**Hand-over after the visit to the regional hospital board**

The board wants a self-driving carrier robot. It takes meals in closed totes from the kitchens to wards and staff canteens, and people load and empty it by hand. Porters now push trolleys for hours each day. The board buys by open tender, 300 a year, and bids must prove each point below. Price counts as much as performance: a middle-class product.

- **Load:** 70 kg on a lower place and 30 kg on an upper one, the latter 900 to 1,150 mm above the floor. Totes are 560 × 400 × 305 mm; the lower place must also take the 600 × 400 module.
- **Duty:** 1.5 m/s, eight hours between charges. It recharges without staff, and contacts that people can touch stay dead.
- **Size:** at most 750 wide, 1,000 long and 1,350 mm high. It must turn round in a 1,200 mm corridor. The workshop's lifting table takes 90 kg, so it weighs less than that empty.
- **Floors:** smooth, indoors, sometimes damp. Ramps of 1:12, including a restart with full load.
- **Safety:** ISO 3691-4, including detection of a person lying down. Fully loaded on the level, it stops within 1 m from full speed. Some routes pass open stairheads. An emergency stop must be in reach at either end.
- **Flat battery:** one person can push it aside.
- **Cleaning:** wiped wet daily. Half a litre of spilt soup must not reach the electrics.
- **Staff:** they set the destination and read messages standing up. A label printer (case 155 × 92 mm, hanging by a collar of 175 × 110), a code reader (flat back 90 × 100 mm) and a route card ride along. Each holder takes a 100 N tug.
- **Repair:** the board's own technicians change a battery or a drive wheel with hand tools.

---

## Design decisions

**1. What the ramp and the stop ask.** I budget 70 kg for the empty robot, but count 80 for the loads, so 180 kg laden.
- A 1:12 ramp pulls with 180 × 9.81 × 0.083 = 147 N. Rolling at 1.5% adds 26 N. On two 150 mm wheels that is 173 × 0.075 / 2 = 6.5 N m each.
- Starting at 0.5 m/s² adds 3.4 N m, which makes 9.9.
- Braking from 1.5 m/s at 1.5 m/s² takes 0.75 m, and a delay of 0.1 s adds 0.15: 0.9 m.

**2. Drive wheels in the middle, castors at the corners.** Two driven wheels on one central axle turn the robot on the spot. Its bumper then sweeps 2 × (√(220² + 335²) + 105) = 1,012 mm, which suits the corridor.

**3. Bogies keep the tyres down.** With six wheels on a rigid frame, the foot of a 1:12 ramp lifts the drive wheels: the front castor wheels, 280 ahead, rise 23 mm, and the axle hangs 13 mm in the air. Sprung drive wheels fail on load range. Springs that press with the 730 N needed laden would carry nearly all of the empty robot's 785 N.

So each side gets a rocker with the drive wheel behind its pin and a front castor ahead of it. It shares weight in proportion, without springs. Rubber stops end its swing at 4.5 degrees each way, enough for a break of slope of about 6 degrees.

**4. Where the pin stands.** It lies 110 ahead of the axle and 200 behind the castor. With the laden weight about 40 behind the axle, and the castors taken at their swivel axes, the pins carry 270/420 of it and the tyres 200/310 of that: 41%, or 730 N. The quick stop needs 270 N, so friction of 0.37. A pin nearer the axle would load the tyres more, but it is also the line over which the body tips forward. This place is a compromise; decision 8 names its price.

**5. Gears inside the wheel.** A 400 W servo motor with brake and encoder is 150 long. Two of them face each other across the robot, each with only 16 mm left to the centreline, so no gearbox fits on the motor flange. The reduction goes into the wheel: a sun of 12 teeth, three planets of 48 on a fixed carrier and a ring of 108, or 9:1. At 90% efficiency, 1.27 N m becomes 10.3 at the wheel, against 9.9 needed. Peak torque is 30 N m, or 30 / (3 × 0.054) = 185 N a tooth.

The hub runs on a 50 × 72 and a 20 × 42 ball bearing, so no wheel load reaches the motor shaft. The 6061 rocker is 20 thick at the axle: 9 for the motor's pilot, 3 for the spindle's seat and 8 between them. The tyre's rim slides over the closed gearbox and comes off by six screws.

**6. Steel below, aluminium above.** The base is a welded box of S235: a 3 mm floor and 2 mm walls, stiff and easily welded at this volume. The deck is 4 mm aluminium, because steel would weigh nearly three times as much, high up. Two flat bars of 30 × 12 under it join the feet of the posts.

A hatch over the electronics spans 210. If the whole 690 N lay on its opening, 3 mm of aluminium would see about 31 MPa. Its foam gasket is squeezed from 2 to 1.3 mm. The bonded mat, and ahead of it the floor of the front lip, cover the deck's lightening windows, which lie outside the walls round most of the electrics.

The deck has 618 mm of flat floor between the front lip and the rear brackets, for the 600 module. It is open at the sides for loading.

**7. Four posts carry the upper place.** A shelf cantilevered from the front column would put its whole moment into one foot. Four 30 mm extrusions at 240 × 740 share it. The shelf top is at 1,020. On it lies a rail for one tote: a ring of aluminium bar, 12 high and 406 × 566 inside, screwed through the tray to the shelf's arms. The sheet-metal column between the front posts carries cameras, speaker and a 10.1 inch touchscreen that leans back 24 degrees. The holders for printer and reader share screws with the column.

**8. Seeing and stopping.** Two 270 degree scanners at opposite corners look out of a slot round the base, and together see all round. Their windows stand 242 to 275 above the floor. The slot keeps them clear of totes, but they look over a person lying down. Depth cameras cover low things, and they are not safety rated. A rubber bumper with switches is the last contact, not a crush zone.

Four floor sensors lead the trailing castors by 103. From 0.3 m/s the robot stops in 60, so it is held to that speed unless the cameras report clear, level floor.

If power fails, the spring brakes stop the robot. With 30 kg on the shelf and an empty deck, 110 kg in all, the rear castors lift at an estimated 2.7 m/s². That is the price of the grip in decision 4. Brakes of 1.3 N m would pull with 2 × 1.3 × 9 / 0.075 = 312 N, or 2.8 m/s² before any drag, and the body might nod onto its front rubber stops. So the motors have brakes of 1.0 N m: they pull with 240 N, and still hold the ramp's 147 N. But gear losses help a brake: at 90% the 240 N become 267, and rolling adds 16, which makes 2.6 m/s². That is too near the estimated 2.7 to rely on. With the tote at the shelf's front the castors would lift at about 1.8, so the rail centres it 62 behind the axle. Even if a tote with a foot of 508 slides 29 forward in it, it stays behind the shelf's middle. The limit must be worked out anew from the weighed robot's centre of gravity, and a tip test must confirm it; if the margin is too thin, the brakes must be weaker, yet still hold the ramp.

**9. Power and leads.** The estimated 140 W for eight hours is 1,120 Wh; a 48 V, 30 Ah pack holds 1,440. Two strips at the front take the charge, and a blocking diode keeps them dead. A held button lifts both brakes from a small backup pack.

Motor leads hang in loops that follow the rockers. All deck leads meet at one connector at the hatchway's edge, so the deck lifts off once they are unplugged there. Bumper and floor-sensor leads pass the floor plate in rubber grommets, as the column's leads do in the deck.

## Making, at 300 a year

- **Frame, brackets, column:** laser-cut and bent sheet, which needs no tools of its own. The frame is welded and powder coated.
- **Front, rear and rim covers, shelf tray:** vacuum-formed ABS with 3 mm walls. Injection tools of this size would not pay. Forming asks for draft and rounded edges.
- **Side covers:** flat ABS with one hot bend.
- **Screen housing, neck, column foot:** injection-moulded PC-ABS, for their bosses, spigots and lips.
- **Rockers:** milled. **Hubs and carriers:** turned, with bearing seat and spigot of each hub in one chucking.
- **Gears:** sun and planets hobbed and case-hardened; ring broached.
- **Posts and bumper lengths:** extruded. **Camera pod:** printed nylon.
- **Shelf rail:** aluminium bar, bent before it is aged and closed by one weld.
- **Bought:** motors, bearings, castors, battery, driver, safety controller, computer, scanners, cameras, display, buttons, connectors and fasteners.

## Assembly and service

1. Press the nuts into the frame's sheets, weld the frame, ream the pivot lugs in line and coat it.
2. Build each geared wheel on its carrier, then add rocker, motor, tyre and castor arm.
3. Hang the bogies from below on one pin each; add rear castors and belly guard.
4. Fit power units, battery, scanners and the electronics tray.
5. Fit bumper, lower covers and light diffuser.
6. Build the deck with posts and column on trestles, lower it, and plug in its leads through the hatchway.
7. Close the hatch; fit shelf, rail and screen.

For service, each lower cover slides off alone. The battery comes out at the rear once the rear cover and the camera bracket there are off. For a drive wheel, the belly guard comes off and the bogie drops out below once its leads are unplugged and its pin is drawn. The tray lies under the hatch.

## Check against the brief

- **Load 70 + 30 kg, upper place 900 to 1,150:** height met, at 1,020; strength to be tested under load.
- **Totes and module:** met, 618 clear.
- **1.5 m/s:** met, at 1,720 rpm of the motor, but missed on routes past open stairheads, as below.
- **Eight hours:** 1,440 Wh against an estimated need of 1,120; to be tested.
- **Charging alone, dead contacts:** provided; docking to be tested.
- **Size:** met, 650 × 880 × about 1,224.
- **Turning in 1,200:** met, 1,012.
- **Under 90 kg:** expected at 70 to 80; to be weighed.
- **Ramp restart:** met on torque, narrowly at rated and amply at peak. Grip isn't shown: 9.9 N m a wheel is 264 N, so friction of 0.36 on the 730 N of decision 4, and the slope takes some of that weight off the tyres. What is left must be worked out, and grip is to be tested, above all on damp floors; if it falls short, the tread's material must change.
- **Stop within 1 m:** 0.9 m by calculation; to be tested, also on damp floors.
- **ISO 3691-4, person lying down:** missed. The scan plane is too high. Slot and scanners, these hung head down, must sink until it lies well below 200, the thickness of the standard's lying test body; covers and light band must follow, and charge strips, main switch and rear camera must move out of that plane.
- **Stairheads:** at 0.3 m/s it stops with 43 to spare once the castors trail; to be tested. At full speed it depends on cameras without a safety rating, so missed as a safety function. Just after a reversal the lead is only 103 − 2 × 30 = 43, so the safety controller holds 0.1 m/s, a stop in 13, for the first 300 of travel. It does the same after switching on, as someone may have pushed the robot backwards meanwhile. From half a degree off dead centre the castors swing round in about 260. Full speed needs a safety-rated sensor that sees the edge over 0.9 m ahead, and that has still to be chosen; until then, carriers on such routes are locked at 0.3 m/s, which misses the 1.5 asked.
- **Emergency stop at both ends:** missed for people standing, as the buttons sit low, at 321. They must move up to 600 or more, as ISO 13850 advises, sunk into the column and beside a rear post, so that the bumper still meets a wall first. The recess in the column, a sealed housing at the post and a way for its leads up from the deck have still to be worked out.
- **Pushing with a flat battery:** 26 N of rolling drag plus the gears; to be tested. The brake release must be held meanwhile, at a height of about 360, so one has to stoop; if that hinders pushing, the button must move up the column.
- **Wet wiping and spilt soup:** to be tested.
- **Use while standing:** met; screen centre at 1,138.
- **Printer, reader, card:** the printer has its hoop, but reader and card have only bare plates; a clip or strap for each isn't in the model yet. 100 N to be tested.
- **Repair with hand tools:** met by access; times to be tested.
- **Price:** not costed.

Two more limits: people must lift totes over the shelf's rail and set them down lengthwise. Without the rail, totes would rely on the non-slip mat, which would need friction of 0.15 in a quick stop on the level, and 0.26 in the power failure of decision 8. The 75 mm castors suit smooth floors, not high sills.

The model below doesn't yet have the lower scan plane or the higher stop buttons. Both protect people, so both hold up its release. Nor does it have the sensor for stairheads, so the lock at 0.3 m/s stays on those routes.

design.py (build123d, millimetres) builds the pieces and their assembly, and ends with product, the parts list, where each made piece names the folder of its shop programs. Its other words: bodies: what moves as one, the first standing still; joins: how the copies of a body hold; joints: a tree, each at 0 in the pose drawn; stops: copies that meet at the end of a range; couples: gears, screws, belts and cables; rolls: how it runs on the floor; cables: drawn only; order: each copy with the way it comes from, and how far; show: about six seconds of the product at work; along: threaded on before the wire is fixed; carries: the load of its use; yearly: how many are made in a year; spec: the ratings, loads, sizes and flows of such a product; drives: what moves each axis; tools: tool points with their payload; tolerances: datums, sizes and fits that matter, by piece. Part 1 of 4:

FILE: design.py
"""Autonomous tote carrier: differential drive, scanner slot, deck, shelf and touchscreen column. The column end (-y) is the front."""

import math
import re

from build123d import *


# Holes
CLEAR = {3: 3.4, 4: 4.5, 5: 5.5, 6: 6.6, 8: 9}
CLINCH_HOLE = {3: 4.2, 4: 5.4, 5: 6.4, 6: 8.7}
INSERT_HOLE, HEAD_HOLE = 5, 15  # for a heat-set insert M4, and past the head of an M8
PRESS, SEAL_PRESS, CUP_PRESS = 0.03, 0.02, 0.015  # interference of pins, of the lip seal and of needle cups (N6)
INNER_PRESS, OUTER_PRESS = 0.04, 0.03  # of the wheel bearings' turning outer rings, to stay tight in warm aluminium hubs (near P6, at mid-band); both bearings have clearance C3
PITCH = {3: 0.5, 4: 0.7, 5: 0.8, 6: 1, 8: 1.25}

# Base in plan: every outline is drawn about the same four corner centres
CORNER_X, CORNER_Y = 220, 335
WALL, DRAFT, EDGE_R = 3, 2, 6  # formed covers lean by their draft
COVER_R, COVER_Z, COVER_TOP, LIP_R = 92, 81, 225, 64
SIDE_Y, SIDE_L, SEAM = -25, 374, 1
SIDE_WINDOW, SIDE_WINDOW_Z, SIDE_PANEL = (350, 100), 149, (366, 114, 2)
VENT, VENT_D, VENT_PITCH, VENT_Y = (10, 8), 6, 12, 236  # a field of holes behind each side panel
SCREW_R = 72  # line of the cover screws
SIDE_TAB_Y, END_TAB_X, FRONT_TAB_Y, REAR_TAB_Y = 140, 180, -260, 210
DIFFUSER_R, DIFFUSER_FOOT_R, DIFFUSER_RISE, DIFFUSER_SLOPE, DIFFUSER_T = 84, 60, 26, 26, 2
BUMPER_Z = 44
BUMPER = [(0, 0), (20, 4, 10), (20, 32, 10), (0, 36), (0, 29), (2, 29), (2, 33), (17.5, 30, 7.5), (17.5, 19.5), (8.5, 19),
          (8.5, 17), (17.5, 16.5), (17.5, 6, 7.5), (2, 3), (2, 7), (0, 7)]  # out from the rail, up
RETAINER_NECK, RETAINER_HEAD = (2, 10), (3.5, 29)  # a T on the rail, behind whose head the bumper's two lips hook
RETAINER_SCREW_X, RETAINER_SCREW_Y, RIBBON_LEAD, RIBBON_LEAD_Y = (-200, -70, 70, 200), (-25, -140, -255), 6, 210
RIBBON, RIBBON_Z = (4, 12), 18  # a rib inside the bumper meets this switch after 1 mm
CHARGE_WINDOW, CHARGE_Z = (154, 66, 4), 182
CHARGE_BLOCK, CHARGE_Y, CHARGE_SCREW_X = (162, 72, 16), -402, 73
STRIP, STRIP_PITCH, STRIP_SCREW_X, STRIP_SUNK = (132, 18, 6), 34, 48, 5.5
CONTACT_D, CONTACT_HOLE, CONTACT_COLLAR, TERMINAL_T, LOCK_WASHER = 8, 8.2, (12, 2.6), 1, (4.1, 7.6, 0.9)
REAR_WINDOW, REAR_CAMERA_Y = (92, 27, 12), 392
SWITCH_WINDOW, SWITCH_Z = (52, 44, 8), 155  # a hand reaches the main switch here
SCANNER_AT, SCANNER_Z, SCANNER_BODY, SCANNER_D, SCANNER_H = (257, -372), 180, (50, 40), 50, 100
SCANNER_SCREWS, SCANNER_FOOT_SCREWS = [(-15, -18), (-15, 18)], [(4, -22), (4, 22)]  # outward along the diagonal, across it
AERIAL_AT, AERIAL_D, AERIAL_H = (-40, -23), 18, 112

# Deck
RIM_R, RIM_Z, DECK_TOP = 91, 295, 360
DECK_R, DECK_T = 82, 4
DECK_Z = DECK_TOP - WALL - DECK_T
RIM_SCREW_Y = (-335, -195, 40, 275)
MAT_R, MAT_Y = 55, -213
LOAD_STOP_L, LOAD_STOP_Y, LOAD_STOP_H, LOAD_STOP_HOLE = 594, -309, 18, 7.5  # its floor is level with the mat: 618 to the rear gussets, for a 600 x 400 tote (ISO 3394)
CONE_D, CONE_H, CONE_SEAT = 40, 15, 6
FASCIA_W, FASCIA_T, FASCIA_Y = 356, 1.5, -387
BUTTON_HOLE, BUTTON_X, BUTTON_Y, POWER_BUTTON_Z = 16.25, 157, -402, 402
POCKET_W, POCKET_TOP, POCKET_R = 120, 343, 4
STOP_Y, STOP_Z, STOP_T, STOP_HOLE, STOP_SCREW = 395, 321, 3, 22.3, (18, 379)  # IEC 60947-5-1 panel hole; the head stands 8 proud, for a flat palm
SIDE_CAMERA_X, SIDE_CAMERA_Z, SIDE_CAMERA_SCREW, LENS_HOLE = 262, 315, 8, 12
BEAM_L, BEAM_T = 800, 12
HATCH_WAY, HATCH_LAP, HATCH_SCREW_OUT, HATCH_SCREW_Y = (210, 390, 12), 17, 5, (60, 180)  # over the electronics; the hatch laps over it, level with the mat
HATCH_SEAL, HATCH_REBATE = (8, 2), 1.3  # closed-cell EPDM foam, squeezed by 35% when the hatch seats on the deck
RISER_X = 55  # cable ways into the column

# Posts, column, shelf and screen
POST, POST_X, POST_Y, POST_L = 30, 120, 370, 630
POST_Z = DECK_Z + DECK_T
POST_CORE, POST_TAP, POST_LIP = 6.8, 22, 2.1  # series 30 profile, slot 8
SLEEVE_D, SLEEVE_L, SLEEVE_HOLE = 6, POST - 0.2, 6.2  # short sleeves let the column's screws clamp the posts, but not crush them
GUSSET, GUSSET_W, GUSSET_T, GUSSET_HOLE = 40, 28, 4, 22
COLUMN_W, COLUMN_D, COLUMN_R, COLUMN_Y, SKIN = 208, 68, 14, -379, 2
SKIN_PLAY, SHIM_T, SHIM_W = 0.5, POST_X - POST / 2 - COLUMN_W / 2, 26  # room on each side between the skins, and between column and posts
COLUMN_Z, COLUMN_TOP = 382, 1038
COLUMN_FACE, COLUMN_BACK = COLUMN_Y - COLUMN_D / 2, COLUMN_Y + COLUMN_D / 2
FOOT_PROUD, MOULD_WALL, MOULD_DRAFT = 3, 2.5, 1
PANEL, PANEL_R, PANEL_Z = (136, 188, 2), 15, 932
EYE_Z, SPEAKER_Z = 918, 972
POD_Z, POD_WINDOW, POD_TILT, POD_SEAT = 869, (108, 46), 35, (3, -8)
DEPTH_CAMERA, DEPTH_SCREW_X = (90, 25, 25), 22.5
SERVICE, SERVICE_Y, SERVICE_Z = (6, 24), -389.5, 584
HOLDER_Z, HOLDER_H, HOLDER_D, HOLDER_T, HOLDER_R, HOLDER_FRONT = 832, 28, 100, 6, 9, -28
HOOP_W, CRADLE_W, CRADLE_H = 177, 125, 116
COLUMN_SCREW_Z = (460, HOLDER_Z - 6, HOLDER_Z + 6)
TAG_Z, TAG_REACH, TAG_PLATE, TAG_T, TAG_SCREW = 680, 131, (50, 110), 6, 13
SHELF, SHELF_R, SHELF_TOP, SHELF_EDGE = (620, 850), 70, 1020, 16
SHELF_MAT_T, SHELF_MAT_INSET = 0.5, 8  # a non-slip face in the colour of the tray
SHELF_Z = POST_Z + POST_L
TUBE, TUBE_X, TUBE_Y, TUBE_R, ARM_WALL = (20, 30, 2), 293, 408, 60, 3
CROSS_TUBE_Y = (-332, 38, TUBE_Y)
SCREEN, SCREEN_R, SCREEN_AT, SCREEN_TILT = (284, 188, 32), 20, (0, -390, 1138), 24  # its lower edge lies 13 behind the bumper's face
SCREEN_WINDOW, BEZEL_H, BEZEL_R, BACK_R = (222, 136), 12, 5, 8
DISPLAY, SCREEN_BOSS, DISPLAY_POST = (238, 152, 9), (128, 76), (100, 55)
GASKET_T, GASKET_GAP = 3, 2  # foam, squeezed by a third
DISPLAY_BACK = MOULD_WALL + GASKET_GAP + DISPLAY[2]
VESA, SCREEN_PORT, DRIVER_WAY = 75, 24, 9  # VESA MIS-D 75
NECK_JOINT, NECK_LIP, NECK_SPIGOT, NECK_SET, COLLAR_WALL = 20, 2.5, 16, 25, 4.5  # the collar sets the hood back from the column
NECK_ROWS = [(NECK_JOINT, 236, 68), (60, 226, 66), (145, 150, 63)]  # height, width, depth
NECK_SCREW_X, NECK_SCREW_Z, NECK_PLATE = 80, 1029, 3
NECK_FILLET = 1.5  # in the inside corners of collar and hood
THROAT_W, THROAT_BACK, THROAT_LAND = 190, 28, 1.5  # the cable's way through the collar has a blunt rim
TOTE, TOTE_FOOT, TOTE_Y = (400, 560, 305), (356, 508), 48
SHELF_RAIL, SHELF_RAIL_BAR, SHELF_RAIL_Y = (406, 566, 30), (10, 12), 62  # its inside, and its bar's width and height; its rear screws pass between the head holes of the shelf's arms
LID_FIELDS, LID_PITCH, LID_LATCH = (6, 8), 56, (150, 4, 36)

# Frame
PLATE_Z, PLATE_T = 108, 3
FLOOR = PLATE_Z + PLATE_T
RAIL_R, RAIL_T = 85, 2.5
RIB_T, RIB_H, RIB_Y = 4, 20, -120
TOWER_X, TOWER_Y, TOWER_T, TOWER_FLANGE, TOWER_NUT, SIDE_NUT_Y = 195, 280, 2, 28, 16, 130
TAB_W, TAB_T = 20, 3
ANGLE, ANGLE_T, ANGLE_Y, ANGLE_TOP = 20, 3, 150, 243
CASTOR_X, CASTOR_Y, PAD = 230, 310, (86, 76, 8)
HORN_Y, HORN_H = 412, (70, 15)  # the side walls run on over the rear castors
BUFFER_RIB_X, BUFFER_RIB_L, BUFFER_RIB_H = 182, 45, (70, 6)  # from the front wall to beside each front bump stop
GUARD_W, GUARD_Y, GUARD_Z, GUARD_T, GUARD_SCREW = 280, 52, 25, 2, (110, 67)  # clear of the motors with the front bump stops squeezed
BRACKET_W, BRACKET_T, BRACKET_SCREW = 170, 2, (65, 17)
LEAD_HOLE, LEAD_WAYS = 16, [(0, -295), (232, 108), (258, -RIBBON_LEAD_Y), (-258, RIBBON_LEAD_Y), (135, -385), (-135, -385), (262, 250), (-262, 250)]  # for bumpers and floor sensors
SPLASH_X, SPLASH_H = -157, 50  # a wall between the left castor's arm and the power board
REAMER_WAY = 24  # through the bumper rail, on the axis of the bogies' pins
TAPE, TAPE_Z, GROMMET_HOLE = (10, 3), 236, 30
LOOM_W, LOOM_Z = 180, 298  # a notch in the end walls, out of which the deck lifts with its leads

# Drive: its pieces are drawn along the axle, z outward from the rocker's outer face, x toward the rear
WHEEL_D, WHEEL_W, TRACK = 150, 40, 460
AXLE_Z = WHEEL_D / 2
RIM_IN, RIM_OUT, RIM_D, RIM_BORE, RIM_PCD = 24, 64, 130, 112, 121
TYRE_SEAT, TYRE_FLANGE, TYRE_GROOVE, TYRE_GROOVE_PITCH, HEAD_WAY = 137, (108, 4), (6, 1), 12, 8.5
ROCKER_X = TRACK / 2 - RIM_IN - WHEEL_W / 2
ROCKER_T, ROCKER_R, ROCKER_FLATS, BOSS_T, BOSS_R, PIVOT, SWING = 20, 42, 74, 36, 19, 110, 4.5
NOSE_H, NOSE_Y, WAIST_H, WAIST_Y, TAIL_H = 25, -255, 20, -70, 12
TOES, TOE_PAST = {-CASTOR_Y: 7, 85: 7.5}, 9  # under each bump stop: its y, and half the rocker's height there
CRANK_X, CRANK_LAP, CRANK_H = ROCKER_X - (ROCKER_T + BOSS_T) / 2, 30, 13  # the front toe is cranked inboard, clear of the swivelling castor
ARM_X, ARM_Y, ARM_T, ARM_BOLT_Y, ARM_GAP = ROCKER_X - ROCKER_T / 2, -205, 12, (-214, -230, -246), 5
ARM_WAY_Y = -190  # base plate and side walls are open this far back, for the rising arm and the rocker's nose
BUSH_D, BUSH_FLANGE, PIN_D, LUG_T, LUG_PLAY = 22, 3, 16, 8, 0.1
LUG_TAB, TAB_PLAY, PIVOT_SHIM = (24, 2.5), 0.25, 1  # shims of 0.3 to 1.5, picked to suit, take up what the welded lugs stray
LUG_GAP = BOSS_T / 2 + BUSH_FLANGE + PIVOT_SHIM + LUG_PLAY
MOTOR, MOTOR_PILOT, MOTOR_PCD, MOTOR_SHAFT, MOTOR_FLANGE, KEY = 60, 50, 70, 14, 8, 5  # servo flange 60, key DIN 6885
MOTOR_L, BRAKE_L, ENCODER_L, ENCODER_PLUGS = 88, 36, 26, (-9, 9)
PILOT_DEPTH, ORING_SEAT, SPINDLE_SUNK, SPINDLE_PCD, SPINDLE_BORE = 9, (54.2, 1.15), 3, 38, 26
INNER_BEARING, OUTER_BEARING, SEAL_Z = (50, 72, 12), (20, 42, 12), 2
SEAL_D, SLIP, HARD_COAT = 48, 0.02, 0.04  # the standing inner rings slip on (g6); hard anodising adds its thickness to a diameter
MODULE, SUN_TEETH, PLANET_TEETH, RING_TEETH, SHIFT, BACKLASH = 1, 12, 48, 108, 0.3, 0.06
ORBIT = MODULE * (SUN_TEETH + PLANET_TEETH) / 2
CARRIER_D, CARRIER_TOP, CHEEK_Z, CHEEK_TOP, SPACER_PCD = 100, 36, 52, 61, 82
TEETH_Z, TEETH_W, PLANET_W, PLANET_BORE, PLANET_PIN, PIN_SUNK = 37, 14, 13.7, 14, 10, 7
HUB_D, HUB_T, END_FLOAT, SET_SCREW_Z = 129.5, 6, 0.15, -3

# Electrics: a unit has its place, its case, and the distance of its two screws from the middle
BATTERY, BATTERY_Y, BATTERY_SCREW = (310, 290, 105), 230, (125, 157)
RUNNER, RUNNER_Z, PACK_PLAY = (8, 3), 6, 1  # the pack hangs by a runner on each side in the groove of a guide
GUIDE, GUIDE_Y, GUIDE_SCREWS, GUIDE_FLARE = (20, 280, 16), 235, [(14, -120), (14, 0), (14, 120)], (15, 3)
GUIDE_X = BATTERY[0] / 2 + PACK_PLAY
MOUNT_X, MOUNT_H, TRAY = 140, 15, (320, 400, 2)
TRAY_Z = ANGLE_TOP + MOUNT_H
TRAY_TOP = TRAY_Z + TRAY[2]
EAR_T, PLUG_L, STANDOFF_H, LONG_STANDOFF_H, BOARD_T = 3, 8, 10, 30, 1.6
DRIVER = ((0, -228, FLOOR), (135, 100, 60), (72, 0))
BREAKER = ((CASTOR_X, 356, FLOOR), (54, 58, 65), (0, 43))
FUSES = ((90, -95, FLOOR), (60, 36, 34), (37, 0))
DIODE = ((-90, -95, FLOOR), (60, 36, 22), (37, 0))
CONTACTOR = ((135, -233, FLOOR), (48, 48, 55), (0, 31))
RESISTOR = ((-222, 170, FLOOR), (30, 90, 18), (0, 52))
CONVERTER_24 = ((48, -338, FLOOR), (60, 70, 30), (37, 0))
CONVERTER_12 = ((-48, -338, FLOOR), (60, 70, 30), (37, 0))
IMU = ((0, -82, FLOOR), (36, 30, 14), (25, 0))
PACK_SOCKET = ((0, 72, FLOOR), (100, 24, 92), (57, 0))  # the battery plugs itself in here as it slides home
PACK_PLUG, PACK_PLUG_Z = (80, 30, 12), 40
COMPUTER = ((-98, -45, TRAY_TOP), (116, 170, 52), (0, 92))
ROUTER = ((-80, 128, TRAY_TOP), (70, 100, 28), (0, 57))
SAFETY = ((85, -100, TRAY_TOP), (80, 140, 45), (0, 77))
RELEASE_PACK = ((82, 168, TRAY_TOP), (80, 50, 40), (47, 0))
DECK_PANEL = ((0, -218, DECK_Z - 44), (172, 24, 44), (93, 0))  # hangs under the deck, at the hatch's edge
DECK_LEADS = {28: ("left camera", "eye", "depth camera", "display", "reset", "right camera", "front loop"),
              10: ("release", "speaker", "switch", "service", "front stop", "rear stop", "rear loop")}  # its two rows of couplers, by height
DECK_LEAD_X = (-60, -36, -12, 12, 36, 60, 78)
NECK_COUPLER, NECK_COUPLER_X, NECK_COUPLER_Z = (22, 24, 30), 30, 1008  # lies across, just inside the column's mouth
FLOOR_UNITS, TRAY_UNITS = (DRIVER, BREAKER, FUSES, DIODE, CONTACTOR, RESISTOR, CONVERTER_24, CONVERTER_12, IMU, PACK_SOCKET), (COMPUTER, ROUTER, SAFETY, RELEASE_PACK)
POWER_BOARD, POWER_BOARD_AT = (70, 120), (-119, -197, FLOOR + LONG_STANDOFF_H)
CONTROL_BOARD, CONTROL_BOARD_AT = (90, 120), (85, 70, TRAY_TOP + STANDOFF_H)
BOARD_MARGIN = 5
POWER_SOCKETS = {"in": (12, 50), "24 V": (20, -44), "12 V": (0, -44), "pre-charge": (-20, -44), "relay": (-28, -24)}
CONTROL_SOCKETS = {"supply": (-22, -52), "release pack": (2, -51), "release button": (22, -51), "brake release": (-22, 52), "power button": (22, 52),
                   "computer": (-37, -42), "driver": (-37, -26), "battery": (-37, -10), "inertial": (-37, 8), "left brake": (-37, 26), "right brake": (-37, 41),
                   "front light": (37, -39), "right light": (37, -21), "left light": (37, 21), "rear light": (37, 39), "front loop": (37, -6), "rear loop": (37, 6)}
DROP, DROP_R, DROP_SCREW, DROP_SEAT = (38, 18, 20), 68, 14, 17.5  # a floor sensor lies across each corner, beyond the castor and outboard of every wheel's track

X, Y, Z = Vector(1, 0, 0), Vector(0, 1, 0), Vector(0, 0, 1)
SIDES = (1, -1)
UP = (Align.CENTER, Align.CENTER, Align.MIN)
DOWN = (Align.CENTER, Align.CENTER, Align.MAX)


def tan(degrees):
    return math.tan(math.radians(degrees))


def pair(x, y=0):
    return [(x, y), (-x, y)]


def four(x, y):
    return pair(x, -y) + pair(x, y)


def circle_of(d, count, start=0):
    return [(d / 2 * math.cos(a), d / 2 * math.sin(a)) for a in (math.radians(start + 360 * k / count) for k in range(count))]


def moved(spots, x, y):
    return [(u + x, v + y) for u, v in spots]


def at_scanners(spots):
    """Spots given about a scanner, in the plan of the base, for both corners."""
    return [(s * (SCANNER_AT[0] + (a + b) / math.sqrt(2)), s * (SCANNER_AT[1] + (b - a) / math.sqrt(2))) for s in SIDES for a, b in spots]


def unit_screws(units):
    return [(at[0] + s * x, at[1] + s * y) for at, _, (x, y) in units for s in SIDES]


def board_holes(size):
    return four(size[0] / 2 - BOARD_MARGIN, size[1] / 2 - BOARD_MARGIN)


# Hole patterns that several pieces share
FRONT_TABS = pair(END_TAB_X, -CORNER_Y - SCREW_R) + pair(CORNER_X + SCREW_R, FRONT_TAB_Y)
REAR_TABS = pair(END_TAB_X, CORNER_Y + SCREW_R) + pair(CORNER_X + SCREW_R, REAR_TAB_Y)
TABS = FRONT_TABS + moved(four(CORNER_X + SCREW_R, SIDE_TAB_Y), 0, SIDE_Y) + REAR_TABS
RIM_SCREWS = [spot for y in RIM_SCREW_Y for spot in pair(CORNER_X + SCREW_R, y)]
SIDE_NUTS, END_NUTS = four(TOWER_X - TOWER_NUT, SIDE_NUT_Y), four(POST_X, TOWER_Y - TOWER_NUT)
POSTS, CONES = four(POST_X, POST_Y), four(CORNER_X, CORNER_Y)
GUSSET_Y = POST_Y - POST / 2 - GUSSET_HOLE
DROPS = [Plane(Vector(s * CORNER_X, t * CORNER_Y, PLATE_Z) + Vector(s, t).normalized() * DROP_R, (s * t, -1, 0), -Z) for s, t in four(1, 1)]
DROP_SCREWS = [tuple(drop.from_local_coords(spot))[:2] for drop in DROPS for spot in pair(DROP_SCREW)]
POWER_STANDOFFS = moved(board_holes(POWER_BOARD), *POWER_BOARD_AT[:2])
CONTROL_STANDOFFS = moved(board_holes(CONTROL_BOARD), *CONTROL_BOARD_AT[:2])
BRACKET_YS = (CHARGE_Y, REAR_CAMERA_Y - BRACKET_T)
BRACKET_SCREWS = [spot for y in BRACKET_YS for spot in pair(BRACKET_SCREW[0], y + BRACKET_SCREW[1])]
BATTERY_SCREWS = moved(pair(*BATTERY_SCREW), 0, BATTERY_Y)
NUTS_BELOW, NUTS_ABOVE, BUFFERS = unit_screws(FLOOR_UNITS) + BRACKET_SCREWS, four(*GUARD_SCREW), [spot for x, y in zip((CRANK_X, ARM_X), TOES) for spot in pair(x, y)]
LUGS = [(s * (ROCKER_X - BOSS_T / 2) + k * (LUG_GAP + LUG_T / 2), -PIVOT) for s in SIDES for k in SIDES]
GUIDE_TAPS = [spot for x, y in GUIDE_SCREWS for spot in pair(GUIDE_X + x, GUIDE_Y + y)]
PLATE_NUTS = {4: NUTS_BELOW + NUTS_ABOVE, 5: BATTERY_SCREWS, 6: BUFFERS}
TRAY_NUTS = {3: CONTROL_STANDOFFS, 4: unit_screws(TRAY_UNITS)}
RISERS = pair(RISER_X, -POST_Y)
HATCH_BEAM_SCREWS = [spot for y in HATCH_SCREW_Y for spot in four(HATCH_WAY[0] / 2 + HATCH_SCREW_OUT, y)]
HATCH_END_SCREWS = [(0, s * (HATCH_WAY[1] / 2 + HATCH_SCREW_OUT)) for s in SIDES]
HATCH_SCREWS = HATCH_BEAM_SCREWS + HATCH_END_SCREWS
VENT_HOLES = [(VENT_PITCH * (i - (VENT[0] - 1) / 2), VENT_PITCH * (k - (VENT[1] - 1) / 2)) for i in range(VENT[0]) for k in range(VENT[1])]
VESA_HOLES = four(VESA / 2, VESA / 2)
SHELF_RAIL_SCREWS = moved(four(POST_X, (SHELF_RAIL[1] + SHELF_RAIL_BAR[0]) / 2), 0, SHELF_RAIL_Y)
SPEAKER_HOLES = [(0, 0), *circle_of(14, 6)]


# Sketches and features


def level(z):
    return Plane.XY.offset(z)


def facing_front(y=0, z=0):
    """A plane that looks forward, with x across and y up."""
    return Plane((0, y, z), X, -Y)


def rounded(w, l, r, plane=Plane.XY, at=((0, 0),)):
    with BuildSketch(plane) as sketch:
        with Locations(*at):
            RectangleRounded(w, l, r) if r else Rectangle(w, l)
    return sketch.sketch


def discs(d, plane=Plane.XY, at=((0, 0),)):
    with BuildSketch(plane) as sketch:
        with Locations(*at):
            Circle(d / 2)
    return sketch.sketch


def plan(r, z=0):
    """The base's outline with corners of radius r."""
    return rounded(2 * (CORNER_X + r), 2 * (CORNER_Y + r), r, level(z))


def outline(corners, plane=Plane.XY):
    """A face through corners (x, y) or (x, y, radius)."""
    with BuildSketch(plane) as sketch:
        area = sum(a[0] * b[1] - a[1] * b[0] for a, b in zip(corners, [*corners[1:], corners[0]]))
        Polygon(*[c[:2] for c in corners][:: 1 if area > 0 else -1], align=None)
        for x, y, r in (c for c in corners if len(c) == 3):
            fillet(sketch.vertices().sort_by_distance((x, y, 0))[0], r)
    return sketch.sketch


def both_sides(half):
    """Corners of the right half, followed by their mirror image."""
    return [*half, *((-c[0], *c[1:]) for c in half[::-1])]


def folded(path, t, plane):
    """The section of bent sheet that lies to the left of path. Inside radii are t, or a corner's third number."""
    points = [Vector(*p[:2]) for p in path]
    ways = [(b - a).normalized() for a, b in zip(points, points[1:])]
    near, far = [], []
    for corner, p, a, b in zip(path, points, [ways[0], *ways], [*ways, ways[-1]]):
        q = p + Z.cross(a + b) * (t / (1 + a.dot(b)))
        r, turn = corner[2] if len(corner) == 3 else t, a.cross(b).Z
        near.append((p.X, p.Y, r + t * (turn > 0)) if turn else (p.X, p.Y))
        far.append((q.X, q.Y, r + t * (turn < 0)) if turn else (q.X, q.Y))
    return outline(near + far[::-1], plane)


def contour(steps):
    """Steps (diameter, z) or (diameter, z, chamfer) round a turned section, as points (radius, z)."""
    points, out = [Vector(s[0] / 2, s[1]) for s in steps], []
    for k, (step, p) in enumerate(zip(steps, points)):
        out += [p + (q - p).normalized() * step[2] for q in (points[k - 1], points[(k + 1) % len(points)])] if len(step) == 3 else [p]
    return [(p.X, p.Y) for p in out]


def turned(steps):
    return outline(contour(steps), Plane.XZ)


def cut_through(sketch):
    extrude(sketch, 1500, both=True, mode=Mode.SUBTRACT)


def drill(d, spots, plane=Plane.XY, depth=None):
    """Holes square to the plane: right through, or so deep behind it."""
    if depth:
        extrude(discs(d, plane, spots), -depth, mode=Mode.SUBTRACT)
    else:
        cut_through(discs(d, plane, spots))


def tub(foot, height, edge, draft=DRAFT):
    """A drafted body on the sketch foot, its top edge rounded."""
    with BuildPart() as body:
        extrude(foot, height, taper=draft)
        fillet(body.edges().group_by(Axis.Z)[-1], edge)
    return body.part


def tooth_flank(teeth, shift, thinner, inner, outer, count):
    """Points (radius, angle from the tooth's middle) up a 20 degree involute."""
    pitch, pressure = MODULE * teeth / 2, math.radians(20)
    base = pitch * math.cos(pressure)
    half = (MODULE * (math.pi / 2 + 2 * shift * math.tan(pressure)) - thinner) / (2 * pitch) + math.tan(pressure) - pressure
    radii = [max(base, inner) + (outer - max(base, inner)) * k / (count - 1) for k in range(count)]
    return [(r, half - math.tan(math.acos(base / r)) + math.acos(base / r)) for r in radii]


def gear(teeth, shift, plane, internal=False):
    """A spur gear's outline with a tooth on +x, or the opening of an internal gear."""
    middle = MODULE * (teeth / 2 + shift)
    inner, outer = (middle - MODULE, middle + 1.25 * MODULE) if internal else (middle - 1.25 * MODULE, middle + MODULE)
    flank = tooth_flank(teeth, shift, -BACKLASH if internal else BACKLASH, inner, outer, 3)
    step, edges = 2 * math.pi / teeth, []
    for k in range(teeth):
        spot = lambda r, a: Vector(r * math.cos(k * step + a), r * math.sin(k * step + a))
        for s in SIDES:
            edges.append(Edge.make_three_point_arc(*(spot(r, s * a) for r, a in flank)))
            if flank[0][0] > inner:
                edges.append(Edge.make_line(spot(inner, s * flank[0][1]), spot(flank[0][0], s * flank[0][1])))
        edges.append(Edge.make_three_point_arc(*(spot(outer, s * flank[-1][1]) for s in (-1, 0, 1))))
        edges.append(Edge.make_three_point_arc(*(spot(inner, a) for a in (flank[0][1], step / 2, step - flank[0][1]))))
    face = Face(Wire(edges))
    return plane * (face if face.normal_at().Z > 0 else -face)


# Lower covers, light band and bumper

COVER_H = COVER_TOP - COVER_Z
FRONT_SEAM, REAR_SEAM = SIDE_Y - SIDE_L / 2 - SEAM, SIDE_Y + SIDE_L / 2 + SEAM


def cover_opening(z=0):
    """What is trimmed from the top of the lower covers: all inside the lip, and the way past both scanners as a cover slides off."""
    with BuildSketch(level(z)) as opening:
        add(plan(LIP_R))
        for x, y in at_scanners([(0, 0)]):
            SlotCenterPoint((x, math.copysign(CORNER_Y, y)), (x, y), SCANNER_D + 3)
    return opening.sketch


def end_window_plane(way):
    rise = CHARGE_Z - COVER_Z
    return Plane((0, way * (CORNER_Y + COVER_R - rise * tan(DRAFT)), rise), X, (0, way, tan(DRAFT)))


def switch_window():
    return rounded(*SWITCH_WINDOW, end_window_plane(1), [(BREAKER[0][0], CHARGE_Z - SWITCH_Z)])


def vent_plane(side):
    window = side_window_plane()
    return Plane((side * (CORNER_X + COVER_R + window.origin.X), VENT_Y, window.origin.Z), Y, (side, 0, tan(DRAFT)))


def end_cover(way, seam, window, tabs):
    with BuildPart() as cover:
        add(tub(plan(COVER_R), COVER_H, EDGE_R))
        add(tub(plan(COVER_R - WALL), COVER_H - WALL, EDGE_R - WALL), mode=Mode.SUBTRACT)
        cut_through(cover_opening())
        split(bisect_by=Plane((0, seam, 0), z_dir=Y * way))
        cut_through(rounded(*window, end_window_plane(way)))
        if way > 0:
            cut_through(switch_window())
            for side in SIDES:
                drill(VENT_D, VENT_HOLES, vent_plane(side).offset(WALL), 3 * WALL)
        drill(CLEAR[5], tabs)
    return cover.part


def make_front_cover():
    return end_cover(-1, FRONT_SEAM, CHARGE_WINDOW, FRONT_TABS)


def make_rear_cover():
    return end_cover(1, REAR_SEAM, REAR_WINDOW, REAR_TABS)


def make_side_cover():
    lean = COVER_H * tan(DRAFT)
    with BuildPart() as cover:
        extrude(folded([(0, 0), (-lean, COVER_H, EDGE_R - WALL), (LIP_R - COVER_R, COVER_H)], WALL, Plane.XZ), SIDE_L / 2, both=True)
        cut_through(rounded(*SIDE_WINDOW, 3, side_window_plane()))
        drill(CLEAR[5], [(SCREW_R - COVER_R, s * SIDE_TAB_Y) for s in SIDES])
    return cover.part


def side_window_plane():
    rise = SIDE_WINDOW_Z - COVER_Z
    return Plane((-rise * tan(DRAFT), 0, rise), Y, (1, 0, tan(DRAFT)))


def make_side_panel():
    with BuildPart() as panel:
        extrude(rounded(*SIDE_PANEL[:2], 5), SIDE_PANEL[2])
    return panel.part


def diffuser_hump(z):
    with BuildPart() as hump:
        extrude(plan(DIFFUSER_FOOT_R + z * tan(DIFFUSER_SLOPE / 2), z), DIFFUSER_RISE, taper=90 - DIFFUSER_SLOPE)
    return hump.part


def diffuser_opening():
    return rounded(2 * TOWER_X + 4, 2 * TOWER_Y + 4, 5)


def make_light_diffuser():
    with BuildPart() as diffuser:
        extrude(plan(DIFFUSER_R), DIFFUSER_T)
        add(diffuser_hump(DIFFUSER_T))
        add(diffuser_hump(0), mode=Mode.SUBTRACT)
        cut_through(diffuser_opening())
        drill(SCANNER_D + 2, at_scanners([(0, 0)]))
        drill(AERIAL_D + 2, at_scanners([AERIAL_AT]))
        drill(CLEAR[5], TABS)
    return diffuser.part


def bumper_length(half):
    with BuildPart() as bumper:
        extrude(outline(BUMPER, Plane.YZ), half, both=True)
    return bumper.part


def make_side_bumper():
    return bumper_length(CORNER_Y)


def make_end_bumper():
    return bumper_length(CORNER_X)


def make_corner_bumper(section=BUMPER):
    with BuildPart() as corner:
        revolve(outline([(RAIL_R + c[0], *c[1:]) for c in section], Plane((0, 0, 0), X - Y, -X - Y)), Axis.Z, 90)
    return corner.part


RETAINER = [(out, up) for up, out in both_sides([(RETAINER_NECK[1] / 2, 0), (RETAINER_NECK[1] / 2, RETAINER_NECK[0]), (RETAINER_HEAD[1] / 2, RETAINER_NECK[0]), (RETAINER_HEAD[1] / 2, RETAINER_HEAD[0])])]
RETAINER_R = RAIL_R + RETAINER_HEAD[0]
RETAINER_SCREWS = [(Vector(x, -CORNER_Y - RETAINER_R), -Y) for x in RETAINER_SCREW_X] + [(Vector(s * (CORNER_X + RETAINER_R), y), X * s) for s in SIDES for y in RETAINER_SCREW_Y]
RIBBON_LEADS = [(Vector(0, -CORNER_Y - RETAINER_R), -Y), (Vector(CORNER_X + RETAINER_R, -RIBBON_LEAD_Y), X)]


def make_bumper_retainer():
    x, y = CORNER_X + RAIL_R, CORNER_Y + RAIL_R
    with BuildPart() as retainer:
        with BuildLine() as path:
            FilletPolyline((x, -SEAM), (x, -y), (-x, -y), (-x, -SEAM), radius=RAIL_R)
        sweep(outline(RETAINER, Plane((x, -SEAM, 0), X, -Y)), path.line)
        for at, way in RIBBON_LEADS:
            drill(RIBBON_LEAD, [(0, 0)], Plane(at, Z, way), RETAINER_HEAD[0])
        with Locations(*[Plane(at, Z, way) for at, way in RETAINER_SCREWS]):
            CounterSinkHole(CLEAR[4] / 2, SINK[4] / 2, RETAINER_HEAD[0], 90)
    return retainer.part


STRIP_SPOTS = [(0, s * STRIP_PITCH / 2) for s in SIDES]
LIVE_SCREWS, STRIP_SCREWS = (moved(STRIP_SPOTS, s * STRIP_SCREW_X, 0) for s in SIDES)
STRIP_POCKET = (STRIP[0] + 0.6, STRIP[1] + 0.6, 4.3)


def make_charge_block():
    w, h, t = CHARGE_BLOCK
    with BuildPart() as block:
        extrude(rounded(w, h, 5), t)
        extrude(rounded(*STRIP_POCKET, level(t), STRIP_SPOTS), -STRIP_SUNK, mode=Mode.SUBTRACT)
        drill(CLEAR[4], STRIP_SCREWS)
        drill(CONTACT_HOLE, LIVE_SCREWS)
        extrude(discs(INSERT_HOLE, at=pair(CHARGE_SCREW_X)), 10, mode=Mode.SUBTRACT)  # for heat-set inserts
    return block.part


def make_charge_strip():
    with BuildPart() as strip:
        extrude(rounded(*STRIP[:2], 4), STRIP[2])
        drill(4, pair(STRIP_SCREW_X))
    return strip.part


CONTACT_L = CHARGE_BLOCK[2] - STRIP_SUNK
CONTACT = [(CLEAR[4], -CONTACT_COLLAR[1]), (CONTACT_COLLAR[0], -CONTACT_COLLAR[1]), (CONTACT_COLLAR[0], -0.1), (CONTACT_D, -0.1), (CONTACT_D, CONTACT_L, 0.3), (CLEAR[4], CONTACT_L)]


def make_contact_sleeve():
    """Reaches through the block, so that terminal, sleeve and strip are clamped metal to metal"""
    with BuildPart() as sleeve:
        revolve(turned(CONTACT))
    return sleeve.part


# Deck

RIM_H = DECK_TOP - RIM_Z


def post_slots(spots):
    """Room for a post and its gusset."""
    return rounded(POST + 2, POST + GUSSET + 2, 3.2, at=[(x, y - math.copysign(GUSSET / 2, y)) for x, y in spots])


def mat_outline(gap):
    return outline(both_sides([(CORNER_X + MAT_R - gap, MAT_Y + gap, 5), (CORNER_X + MAT_R - gap, CORNER_Y + MAT_R - gap, MAT_R - gap)]))


def rim_openings():
    stop, mat = LOAD_STOP_L / 2 + 1.5, CORNER_X + MAT_R
    with BuildSketch() as openings:
        add(outline(both_sides([(stop, LOAD_STOP_Y - SEAM, 3.2), (stop, MAT_Y, 3.2), (mat, MAT_Y), (mat, CORNER_Y + MAT_R, MAT_R)])))
        add(post_slots(POSTS[:2]))
        add(rounded(2 * RISER_X + GROMMET_HOLE + 10, GROMMET_HOLE + 10, 8, at=[(0, -POST_Y)]))
        add(discs(CONE_D + 1, at=CONES[:2]))
    return openings.sketch


def make_rim_cover():
    with BuildPart() as rim:
        add(tub(plan(RIM_R), RIM_H, EDGE_R))
        add(tub(plan(RIM_R - WALL), RIM_H - WALL, EDGE_R - WALL), mode=Mode.SUBTRACT)
        cut_through(rim_openings())
        cut_through(rounded(POCKET_W, 2 * (POCKET_TOP - RIM_Z), POCKET_R, facing_front()))  # a pocket for the stop button at each end
        drill(LENS_HOLE, [(0, SIDE_CAMERA_Z - RIM_Z)], Plane.YZ)
        drill(BUTTON_HOLE, pair(BUTTON_X, BUTTON_Y))
        with Locations(*[(x, y, RIM_H) for x, y in RIM_SCREWS]):  # flush, so that a tote slides over them
            CounterSinkHole(CLEAR[5] / 2, SINK[4] / 2, counter_sink_angle=90)
    return rim.part


def hatch_outline(lap, z=0):
    """The way to the electronics, grown by lap."""
    w, l, r = HATCH_WAY
    return rounded(w + 2 * lap, l + 2 * lap, r + lap, level(z))


def make_deck_mat():
    """Bonded all over, so that it seals the deck's windows; every screw that it would cover has a hole."""
    with BuildPart() as mat:
        extrude(mat_outline(0.5), WALL)
        cut_through(post_slots(POSTS[2:] + moved(POSTS[2:], 0, POST)))
        drill(CONE_D + 1, CONES[2:])
        cut_through(hatch_outline(HATCH_LAP + SEAM))
        cut_through(rounded(HATCH_WAY[0] + 2 * (HATCH_LAP + SEAM), HATCH_WAY[1], 0, at=[(0, MAT_Y)]))
        drill(11, SIDE_NUTS + END_NUTS[2:] + DECK_SINKS[3] + DECK_SINKS[4][2:])
    return mat.part


def make_deck_plate():
    with BuildPart() as deck:
        extrude(plan(DECK_R), DECK_T)
        drill(CLEAR[8], POSTS)
        drill(CLEAR[5], SIDE_NUTS + END_NUTS + four(POST_X, GUSSET_Y))
        drill(GROMMET_HOLE, RISERS)
        cut_through(hatch_outline(0))
        drill(CLEAR[3], HATCH_BEAM_SCREWS)
        drill(3, HATCH_END_SCREWS)
        cut_through(rounded(170, 50, 12, at=[(0, 325)]))
        cut_through(rounded(56, 82, 12, at=four(235, 66) + four(235, 163) + four(235, 262)))
        cut_through(rounded(44, 66, 12, at=pair(169, 331)))
        cut_through(rounded(32, 48, 10, at=pair(BUTTON_X, BUTTON_Y - 8)))
        drill(4, DECK_TAPS)
        drill(CLINCH_HOLE[5], CONES)
        for size, spots in DECK_SINKS.items():
            with Locations(*[(x, y, DECK_T) for x, y in spots]):
                CounterSinkHole(CLEAR[size] / 2, SINK[size] / 2, counter_sink_angle=90)
    return deck.part


DECK_SINKS, SINK = {3: four(SIDE_CAMERA_X, SIDE_CAMERA_SCREW), 4: four(*STOP_SCREW)}, {3: 6.72, 4: 8.96, 5: 11.2}  # ISO 10642 heads
DECK_TAPS = RIM_SCREWS + unit_screws([DECK_PANEL])
BEAM_HOLES = [(POST_Y, CLEAR[8]), (TOWER_Y - TOWER_NUT, CLEAR[5]), (GUSSET_Y, 5)]
BEAM_HATCH_TAPS = [(x - POST_X, y) for x, y in HATCH_BEAM_SCREWS if x > 0]


def hatch_seal():
    return hatch_outline(HATCH_LAP) - hatch_outline(HATCH_LAP - HATCH_SEAL[0])


def hatch_blank():
    with BuildPart() as blank:
        extrude(hatch_outline(HATCH_LAP), WALL)
    return blank.part


def make_deck_hatch():
    with BuildPart() as hatch:
        add(hatch_blank())
        extrude(hatch_seal(), HATCH_REBATE, mode=Mode.SUBTRACT)
        with Locations(*[(x, y, WALL) for x, y in HATCH_SCREWS]):
            CounterSinkHole(CLEAR[3] / 2, SINK[3] / 2, counter_sink_angle=90)
    return hatch.part


def make_hatch_gasket():
    with BuildPart() as gasket:
        extrude(hatch_seal(), HATCH_SEAL[1])
    return gasket.part


def make_deck_beam():
    with BuildPart() as beam:
        Box(POST, BEAM_L, BEAM_T, align=DOWN)
        for y, d in BEAM_HOLES:
            drill(d, [(0, y), (0, -y)])
        drill(3, BEAM_HATCH_TAPS)
    return beam.part


def make_load_stop():
    with BuildPart() as stop:
        extrude(folded([(LOAD_STOP_Y, LOAD_STOP_H), (LOAD_STOP_Y, 0), (MAT_Y - SEAM, 0)], WALL, Plane.YZ), LOAD_STOP_L / 2, both=True)
        chamfer(stop.edges().filter_by(Axis.Y).group_by(Axis.Z)[-1], 3)
        with Locations(*[(x, y, WALL) for x, y in END_NUTS[:2]]):
            CounterSinkHole(LOAD_STOP_HOLE / 2, SINK[5] / 2, counter_sink_angle=90)
    return stop.part


CONE = [(CLEAR[5], 0), (CONE_D, 0), (CONE_D, 6), (22, CONE_H), (10, CONE_H), (10, CONE_SEAT), (CLEAR[5], CONE_SEAT)]


def make_locating_cone():
    with BuildPart() as cone:
        revolve(turned(CONE))
    return cone.part


def make_fascia():
    nose, drop = -CORNER_Y - RIM_R + RIM_H * tan(DRAFT) - BUTTON_Y, DECK_TOP - POCKET_TOP
    with BuildPart() as fascia:
        extrude(folded([(nose - drop * tan(DRAFT), -drop), (nose, 0, EDGE_R), (FASCIA_Y - BUTTON_Y, 0)], FASCIA_T, Plane.YZ), FASCIA_W / 2, both=True)
        drill(BUTTON_HOLE, pair(BUTTON_X))
    return fascia.part


def make_stop_bracket():
    """Drawn about the button's seat; the button looks along -y."""
    top, half = DECK_Z - STOP_Z, STOP_Z - RIM_Z - 3
    with BuildPart() as bracket:
        extrude(folded([(-POCKET_W / 2, -23), (-36, 0), (36, 0), (POCKET_W / 2, -23)], STOP_T, Plane.XY), half, both=True)
        extrude(folded([(27, top), (0, top), (0, 0)], STOP_T, Plane.YZ), 27, both=True)
        drill(STOP_HOLE, [(0, 0)], Plane.XZ)
        drill(CLINCH_HOLE[4], pair(STOP_SCREW[0], STOP_Y - STOP_SCREW[1]))
    return bracket.part


# Posts and column

POST_OUTLINE = both_sides([(POST / 2, -POST / 2, 2), (POST / 2, POST / 2, 2), (4.1, POST / 2), (4.1, POST / 2 - POST_LIP), (8.25, POST / 2 - POST_LIP), (8.25, 10), (4.5, 6)])
POST_VOIDS = [[(x * c - y * s, x * s + y * c, 0.6) for x, y in ((4.5, 6), (11.5, 13), (-11.5, 13), (-4.5, 6))] for c, s in ((0, 1), (-1, 0), (0, -1))]


def make_rear_post():
    with BuildPart() as post:
        extrude(outline(POST_OUTLINE), POST_L)
        for void in POST_VOIDS:
            cut_through(outline(void))
        drill(POST_CORE, [(0, 0)])
        for z in (POST_TAP, POST_L):
            drill(8, [(0, 0)], level(z), POST_TAP)
    return post.part


def make_front_post():
    with BuildPart() as post:
        add(make_rear_post())
        drill(SLEEVE_HOLE, [(0, z - POST_Z) for z in COLUMN_SCREW_Z], Plane.YZ)
    return post.part


SKIN_SCREWS = [(-POST_Y - COLUMN_Y, z - COLUMN_Z) for z in COLUMN_SCREW_Z]


def make_column_front():
    w, d, r = COLUMN_W / 2, COLUMN_D / 2, COLUMN_R - SKIN
    with BuildPart() as skin:
        extrude(folded([(-w, d), (-w, -d, r), (w, -d, r), (w, d)], SKIN, Plane.XY), COLUMN_TOP - COLUMN_Z)
        drill(BUTTON_HOLE, [(0, POWER_BUTTON_Z - COLUMN_Z)], Plane.XZ)
        cut_through(sensor_openings(facing_front(z=PANEL_Z - COLUMN_Z)))
        drill(CLEAR[4], SKIN_SCREWS, Plane.YZ)
        drill(CLEAR[4], pair(NECK_SCREW_X, NECK_SCREW_Z - COLUMN_Z), Plane.XZ)
        extrude(rounded(*SERVICE, 2.5, Plane.YZ, [(SERVICE_Y - COLUMN_Y, SERVICE_Z - COLUMN_Z)]), COLUMN_W, mode=Mode.SUBTRACT)
    return skin.part


def sensor_openings(plane):
    with BuildSketch(plane) as openings:
        add(rounded(*POD_WINDOW, 8, at=[(0, POD_Z - PANEL_Z)]))
        add(discs(LENS_HOLE, at=[(0, EYE_Z - PANEL_Z)]))
        add(discs(3, at=moved(SPEAKER_HOLES, 0, SPEAKER_Z - PANEL_Z)))
    return openings.sketch


def make_column_back():
    w, d = COLUMN_W / 2 - SKIN - SKIN_PLAY, COLUMN_D / 2
    with BuildPart() as skin:
        extrude(folded([(w, -2), (w, d), (-w, d), (-w, -2)], SKIN, Plane.XY), COLUMN_TOP - COLUMN_Z)
        drill(CLINCH_HOLE[4], SKIN_SCREWS, Plane.YZ)
        drill(CLEAR[4], pair(NECK_SCREW_X, NECK_SCREW_Z - COLUMN_Z), Plane.XZ)
    return skin.part

def make_column_shim():
    """Slides over the screws between post and column before they are tightened; also cut 0.5 and 0.8 thick, and picked to suit"""
    low, high = COLUMN_SCREW_Z[0] - 12, COLUMN_SCREW_Z[-1] + 12
    with BuildPart() as shim:
        extrude(rounded(SHIM_W, high - low, 2, at=[(0, (low + high) / 2)]), SHIM_T / 2, both=True)
        cut_through(rounded(SHIM_W, CLEAR[5], 2.5, at=[(CLEAR[4] / 2 - SHIM_W / 2, z) for z in COLUMN_SCREW_Z]))
    return shim.part


def make_column_panel():
    with BuildPart() as panel:
        extrude(rounded(*PANEL[:2], PANEL_R), PANEL[2])
        cut_through(sensor_openings(Plane.XY))
    return panel.part


def column_section(z, w=COLUMN_W, d=COLUMN_D, inset=0, proud=0):
    front = -COLUMN_D / 2
    return outline(both_sides([(w / 2 - inset, front - proud + inset, COLUMN_R - inset), (w / 2 - inset, front + d - inset, max(5 - inset, 2))]), level(z))


def column_spigot(z, wall=0):
    """What plugs into the two skins."""
    return column_section(z, COLUMN_W - 2 * (SKIN + SKIN_PLAY), COLUMN_D + 0.3, SKIN + 0.3 + wall)


FOOT_H = COLUMN_Z - DECK_TOP


def foot_hollow():
    with BuildPart() as hollow:
        extrude(column_section(0, COLUMN_W - 0.6, inset=MOULD_WALL, proud=FOOT_PROUD), FOOT_H - MOULD_WALL, taper=MOULD_DRAFT)
        extrude(rounded(COLUMN_W + 10, 40, 0, at=[(0, FASCIA_Y - COLUMN_Y - 19.5)]), FASCIA_T + 0.2)  # steps over the fascia
    return hollow.part


def make_column_foot():
    with BuildPart() as foot:
        add(tub(column_section(0, COLUMN_W - 0.6, proud=FOOT_PROUD), FOOT_H, 1, MOULD_DRAFT))
        extrude(column_spigot(FOOT_H), 8, taper=MOULD_DRAFT)
        add(foot_hollow(), mode=Mode.SUBTRACT)
        extrude(column_spigot(FOOT_H + 8, 2), -12, taper=MOULD_DRAFT, mode=Mode.SUBTRACT)
    return foot.part


def screen_plane(depth=0):
    """The screen's face, or a plane so far behind it."""
    return Plane(SCREEN_AT, X, (0, -1, tan(SCREEN_TILT))).offset(-depth)


def neck_plane(depth=0):
    back = screen_plane(SCREEN[2] + depth)
    return Plane(back.origin - Vector(0, COLUMN_Y + NECK_SET, COLUMN_TOP), X, back.z_dir)


def neck_section(row, inset=0, lower=0, proud=0):
    z, w, d = NECK_ROWS[row]
    return column_section(z - lower, w, d, inset - NECK_JOINT * tan(MOULD_DRAFT), proud)


def neck_inserts(length):
    with BuildPart() as pins:
        extrude(discs(INSERT_HOLE, facing_front(COLUMN_D / 2 - SKIN - 7, NECK_SCREW_Z - COLUMN_TOP), pair(NECK_SCREW_X)), -length)
        mirror(about=Plane.XZ)
    return pins.part


COLLAR_FRONT, COLLAR_FOOT, COLLAR_CORNER = NECK_SET - COLUMN_D / 2 - 1, 3.5, 0.5
COLLAR_BAND, COLLAR_LEAN = 2, 0.05


def collar_root(front=0, wall=0, z=MOULD_WALL):
    return outline(both_sides([(COLUMN_W / 2 - wall, COLLAR_FRONT + front, 1 if wall else COLLAR_CORNER), (COLUMN_W / 2 - wall, COLUMN_D / 2 - wall, 2 if wall else 5)]), level(z))


def collar_head(inset=0, proud=0, lower=0):
    return neck_section(0, inset, lower, proud).moved(Pos(0, NECK_SET))


def collar_throat(z):
    draft = (MOULD_WALL - z) * tan(DRAFT)
    return outline(both_sides([(THROAT_W / 2 - draft, COLLAR_FRONT + COLLAR_FOOT + draft, 1), (THROAT_W / 2 - draft, THROAT_BACK - draft, 2)]), level(z))


def collar_hollow():
    with BuildPart() as hollow:
        loft([collar_throat(0), collar_throat(THROAT_LAND), collar_root(COLLAR_FOOT, COLLAR_FOOT), collar_head(COLLAR_WALL, COLLAR_WALL - MOULD_WALL)], ruled=True)
    return hollow.part


def spigot_hollow():
    return tub(column_spigot(-NECK_SPIGOT, 2), NECK_SPIGOT, NECK_FILLET, MOULD_DRAFT)


def collar_cove():
    """The section of the fillet between the ledge and the front wall."""
    top = (collar_head(COLLAR_LEAN).bounding_box().min.Y, NECK_JOINT - COLLAR_BAND)
    corner, toe = (COLLAR_FRONT, MOULD_WALL), (-COLUMN_D / 2, MOULD_WALL)
    return outline([toe, corner, top], Plane.YZ) - outline([toe, (*corner, NECK_FILLET), top], Plane.YZ)


def make_neck_collar():
    with BuildPart() as collar:
        loft([column_spigot(-NECK_SPIGOT, 0.3), column_spigot(0)])
        add(spigot_hollow(), mode=Mode.SUBTRACT)
        extrude(rounded(10, 6, 0, at=four(NECK_SCREW_X, COLUMN_D / 2 - SKIN - 4)), -NECK_SPIGOT, taper=MOULD_DRAFT)
        extrude(column_section(0), MOULD_WALL)
        loft([collar_root(), collar_head(COLLAR_LEAN, lower=COLLAR_BAND), collar_head()], ruled=True)
        extrude(collar_cove(), COLUMN_W / 2 - 2 * COLLAR_CORNER, both=True)
        add(collar_hollow(), mode=Mode.SUBTRACT)
        extrude(collar_head(1.5), NECK_LIP)
        extrude(collar_head(COLLAR_WALL, COLLAR_WALL - MOULD_WALL), NECK_LIP, taper=-MOULD_DRAFT, mode=Mode.SUBTRACT)
        add(neck_inserts(8), mode=Mode.SUBTRACT)
    return collar.part


def hood_body(wall=0, plate=0):
    with BuildPart() as body:
        loft([neck_section(0, wall), neck_section(1, wall + 0.7), neck_section(2, wall + 0.7, wall)], ruled=True)
        split(bisect_by=neck_plane(plate), keep=Keep.BOTTOM)
        if wall:
            roof, slope = body.faces().sort_by(Axis.Z)[-1], body.faces().filter_by(neck_plane())[0]
            fillet(Shell([roof, slope]).edges(), NECK_FILLET)
            extrude(neck_section(0, 1.4), NECK_LIP + 0.1)
    return body.part


def make_neck_hood():
    with BuildPart() as hood:
        add(hood_body())
        add(hood_body(MOULD_WALL, NECK_PLATE), mode=Mode.SUBTRACT)
        drill(CLEAR[4], VESA_HOLES, neck_plane(), NECK_PLATE)
        drill(DRIVER_WAY, VESA_HOLES, neck_plane(NECK_PLATE + 1), 70)
        drill(SCREEN_PORT, [(0, 0)], neck_plane(), NECK_PLATE + 1)
    return hood.part


def pod_seat():
    """Where the depth camera's back lies in the pod, looking down."""
    return Plane((0, *POD_SEAT), X, (0, -tan(POD_TILT), 1))


def make_camera_pod():
    w, h, _ = DEPTH_CAMERA
    with BuildPart() as pod:
        extrude(rounded(POD_WINDOW[0] + 10, POD_WINDOW[1] + 12, 14, at=[(0, 1)]), 7)
        fillet(pod.edges().group_by(Axis.Z)[-1], 4)
        extrude(rounded(w + 8, h + 8, 16, pod_seat().offset(-EAR_T)), 17)
        extrude(rounded(w + 0.8, h + 0.8, 12.4, pod_seat()), 50, mode=Mode.SUBTRACT)
        drill(CLEAR[3], pair(DEPTH_SCREW_X), pod_seat(), EAR_T)
        drill(14, [(0, 0)], pod_seat(), EAR_T)
    return pod.part


HOLDER_SCREWS = [(0, z - HOLDER_Z) for z in COLUMN_SCREW_Z[1:]]


def make_printer_hoop():
    front, back = HOLDER_FRONT, HOLDER_D - POST / 2
    with BuildPart() as hoop:
        bends = [(x, y, HOLDER_R) for x, y in ((0, back), (0, front), (HOOP_W, front), (HOOP_W, back))]
        extrude(folded([(30, back), *bends, (HOOP_W - 30, back)], HOLDER_T, Plane.XY), HOLDER_H / 2, both=True)
        extrude(discs(CLEAR[4], Plane.YZ, HOLDER_SCREWS), HOLDER_T, mode=Mode.SUBTRACT)
    return hoop.part


def make_reader_cradle():
    front, back, low = HOLDER_FRONT, HOLDER_D, -HOLDER_H / 2
    with BuildPart() as cradle:
        extrude(folded([(-CRADLE_W, back), (-CRADLE_W, front, HOLDER_R), (0, front, HOLDER_R), (0, POST / 2)], HOLDER_T, Plane.XY), HOLDER_H / 2, both=True)
        extrude(outline([(front + 20, low), (back, low), (back, low + CRADLE_H, 14), (front + 20, low + CRADLE_H, 14)], Plane.YZ.offset(-CRADLE_W)), HOLDER_T)
        drill(CLEAR[4], HOLDER_SCREWS, Plane.YZ, HOLDER_T)
    return cradle.part


def make_tag_arm():
    with BuildPart() as arm:
        with BuildSketch():
            RectangleRounded(POST - 2, 48, 3)
            Rectangle(TAG_REACH, 24, align=(Align.MAX, Align.CENTER))
            with Locations((-TAG_REACH, 0)):
                RectangleRounded(*TAG_PLATE, 6)
        extrude(amount=TAG_T)
        drill(CLEAR[5], [(0, s * TAG_SCREW) for s in SIDES])
    return arm.part


# Shelf

SHELF_NOTCH = (COLUMN_W + 6, 2 * (SHELF[1] / 2 + COLUMN_BACK) + 6, 7)


def shelf_body(inset=0, below=0):
    grow = below * tan(3) - inset
    return tub(rounded(SHELF[0] + 2 * grow, SHELF[1] + 2 * grow, SHELF_R + grow, level(-below)), SHELF_EDGE + below - inset, EDGE_R - inset, 3)


def make_shelf_tray():
    with BuildPart() as tray:
        add(shelf_body())
        add(shelf_body(WALL), mode=Mode.SUBTRACT)
        drill(CLEAR[3], SHELF_RAIL_SCREWS)
        cut_through(rounded(*SHELF_NOTCH, at=[(0, -SHELF[1] / 2)]))
    return tray.part


def make_shelf_mat():
    with BuildPart() as mat:
        extrude(rounded(*(side - 2 * SHELF_MAT_INSET for side in SHELF), SHELF_R - SHELF_MAT_INSET), SHELF_MAT_T)
        drill(CLEAR[3], SHELF_RAIL_SCREWS)
        cut_through(rounded(*SHELF_NOTCH, at=[(0, -SHELF[1] / 2)]))
    return mat.part


def make_shelf_rail():
    """Keeps a tote from the shelf's front, where its weight would let the rear castors lift in a hard stop."""
    (w, l, r), (t, h), at = SHELF_RAIL, SHELF_RAIL_BAR, [(0, SHELF_RAIL_Y)]
    with BuildPart() as rail:
        extrude(rounded(w + 2 * t, l + 2 * t, r + t, at=at), h)
        cut_through(rounded(w, l, r, at=at))
        chamfer(rail.edges().group_by(Axis.Z)[-1], 1)
        with Locations(*[(x, y, h) for x, y in SHELF_RAIL_SCREWS]):
            CounterSinkHole(CLEAR[3] / 2, SINK[3] / 2, counter_sink_angle=90)
    return rail.part


def tube_section(w, h, wall, plane):
    with BuildSketch(plane) as section:
        Rectangle(w, h)
        Rectangle(w - 2 * wall, h - 2 * wall, mode=Mode.SUBTRACT)
    return section.sketch


def make_shelf_hoop():
    start = POST_X - POST / 2
    with BuildPart() as hoop:
        with BuildLine() as path:
            FilletPolyline((start, -TUBE_Y), (TUBE_X, -TUBE_Y), (TUBE_X, TUBE_Y), (start, TUBE_Y), radius=TUBE_R)
        sweep(tube_section(*TUBE, Plane((start, -TUBE_Y, 0), Y, X)), path.line)
    return hoop.part
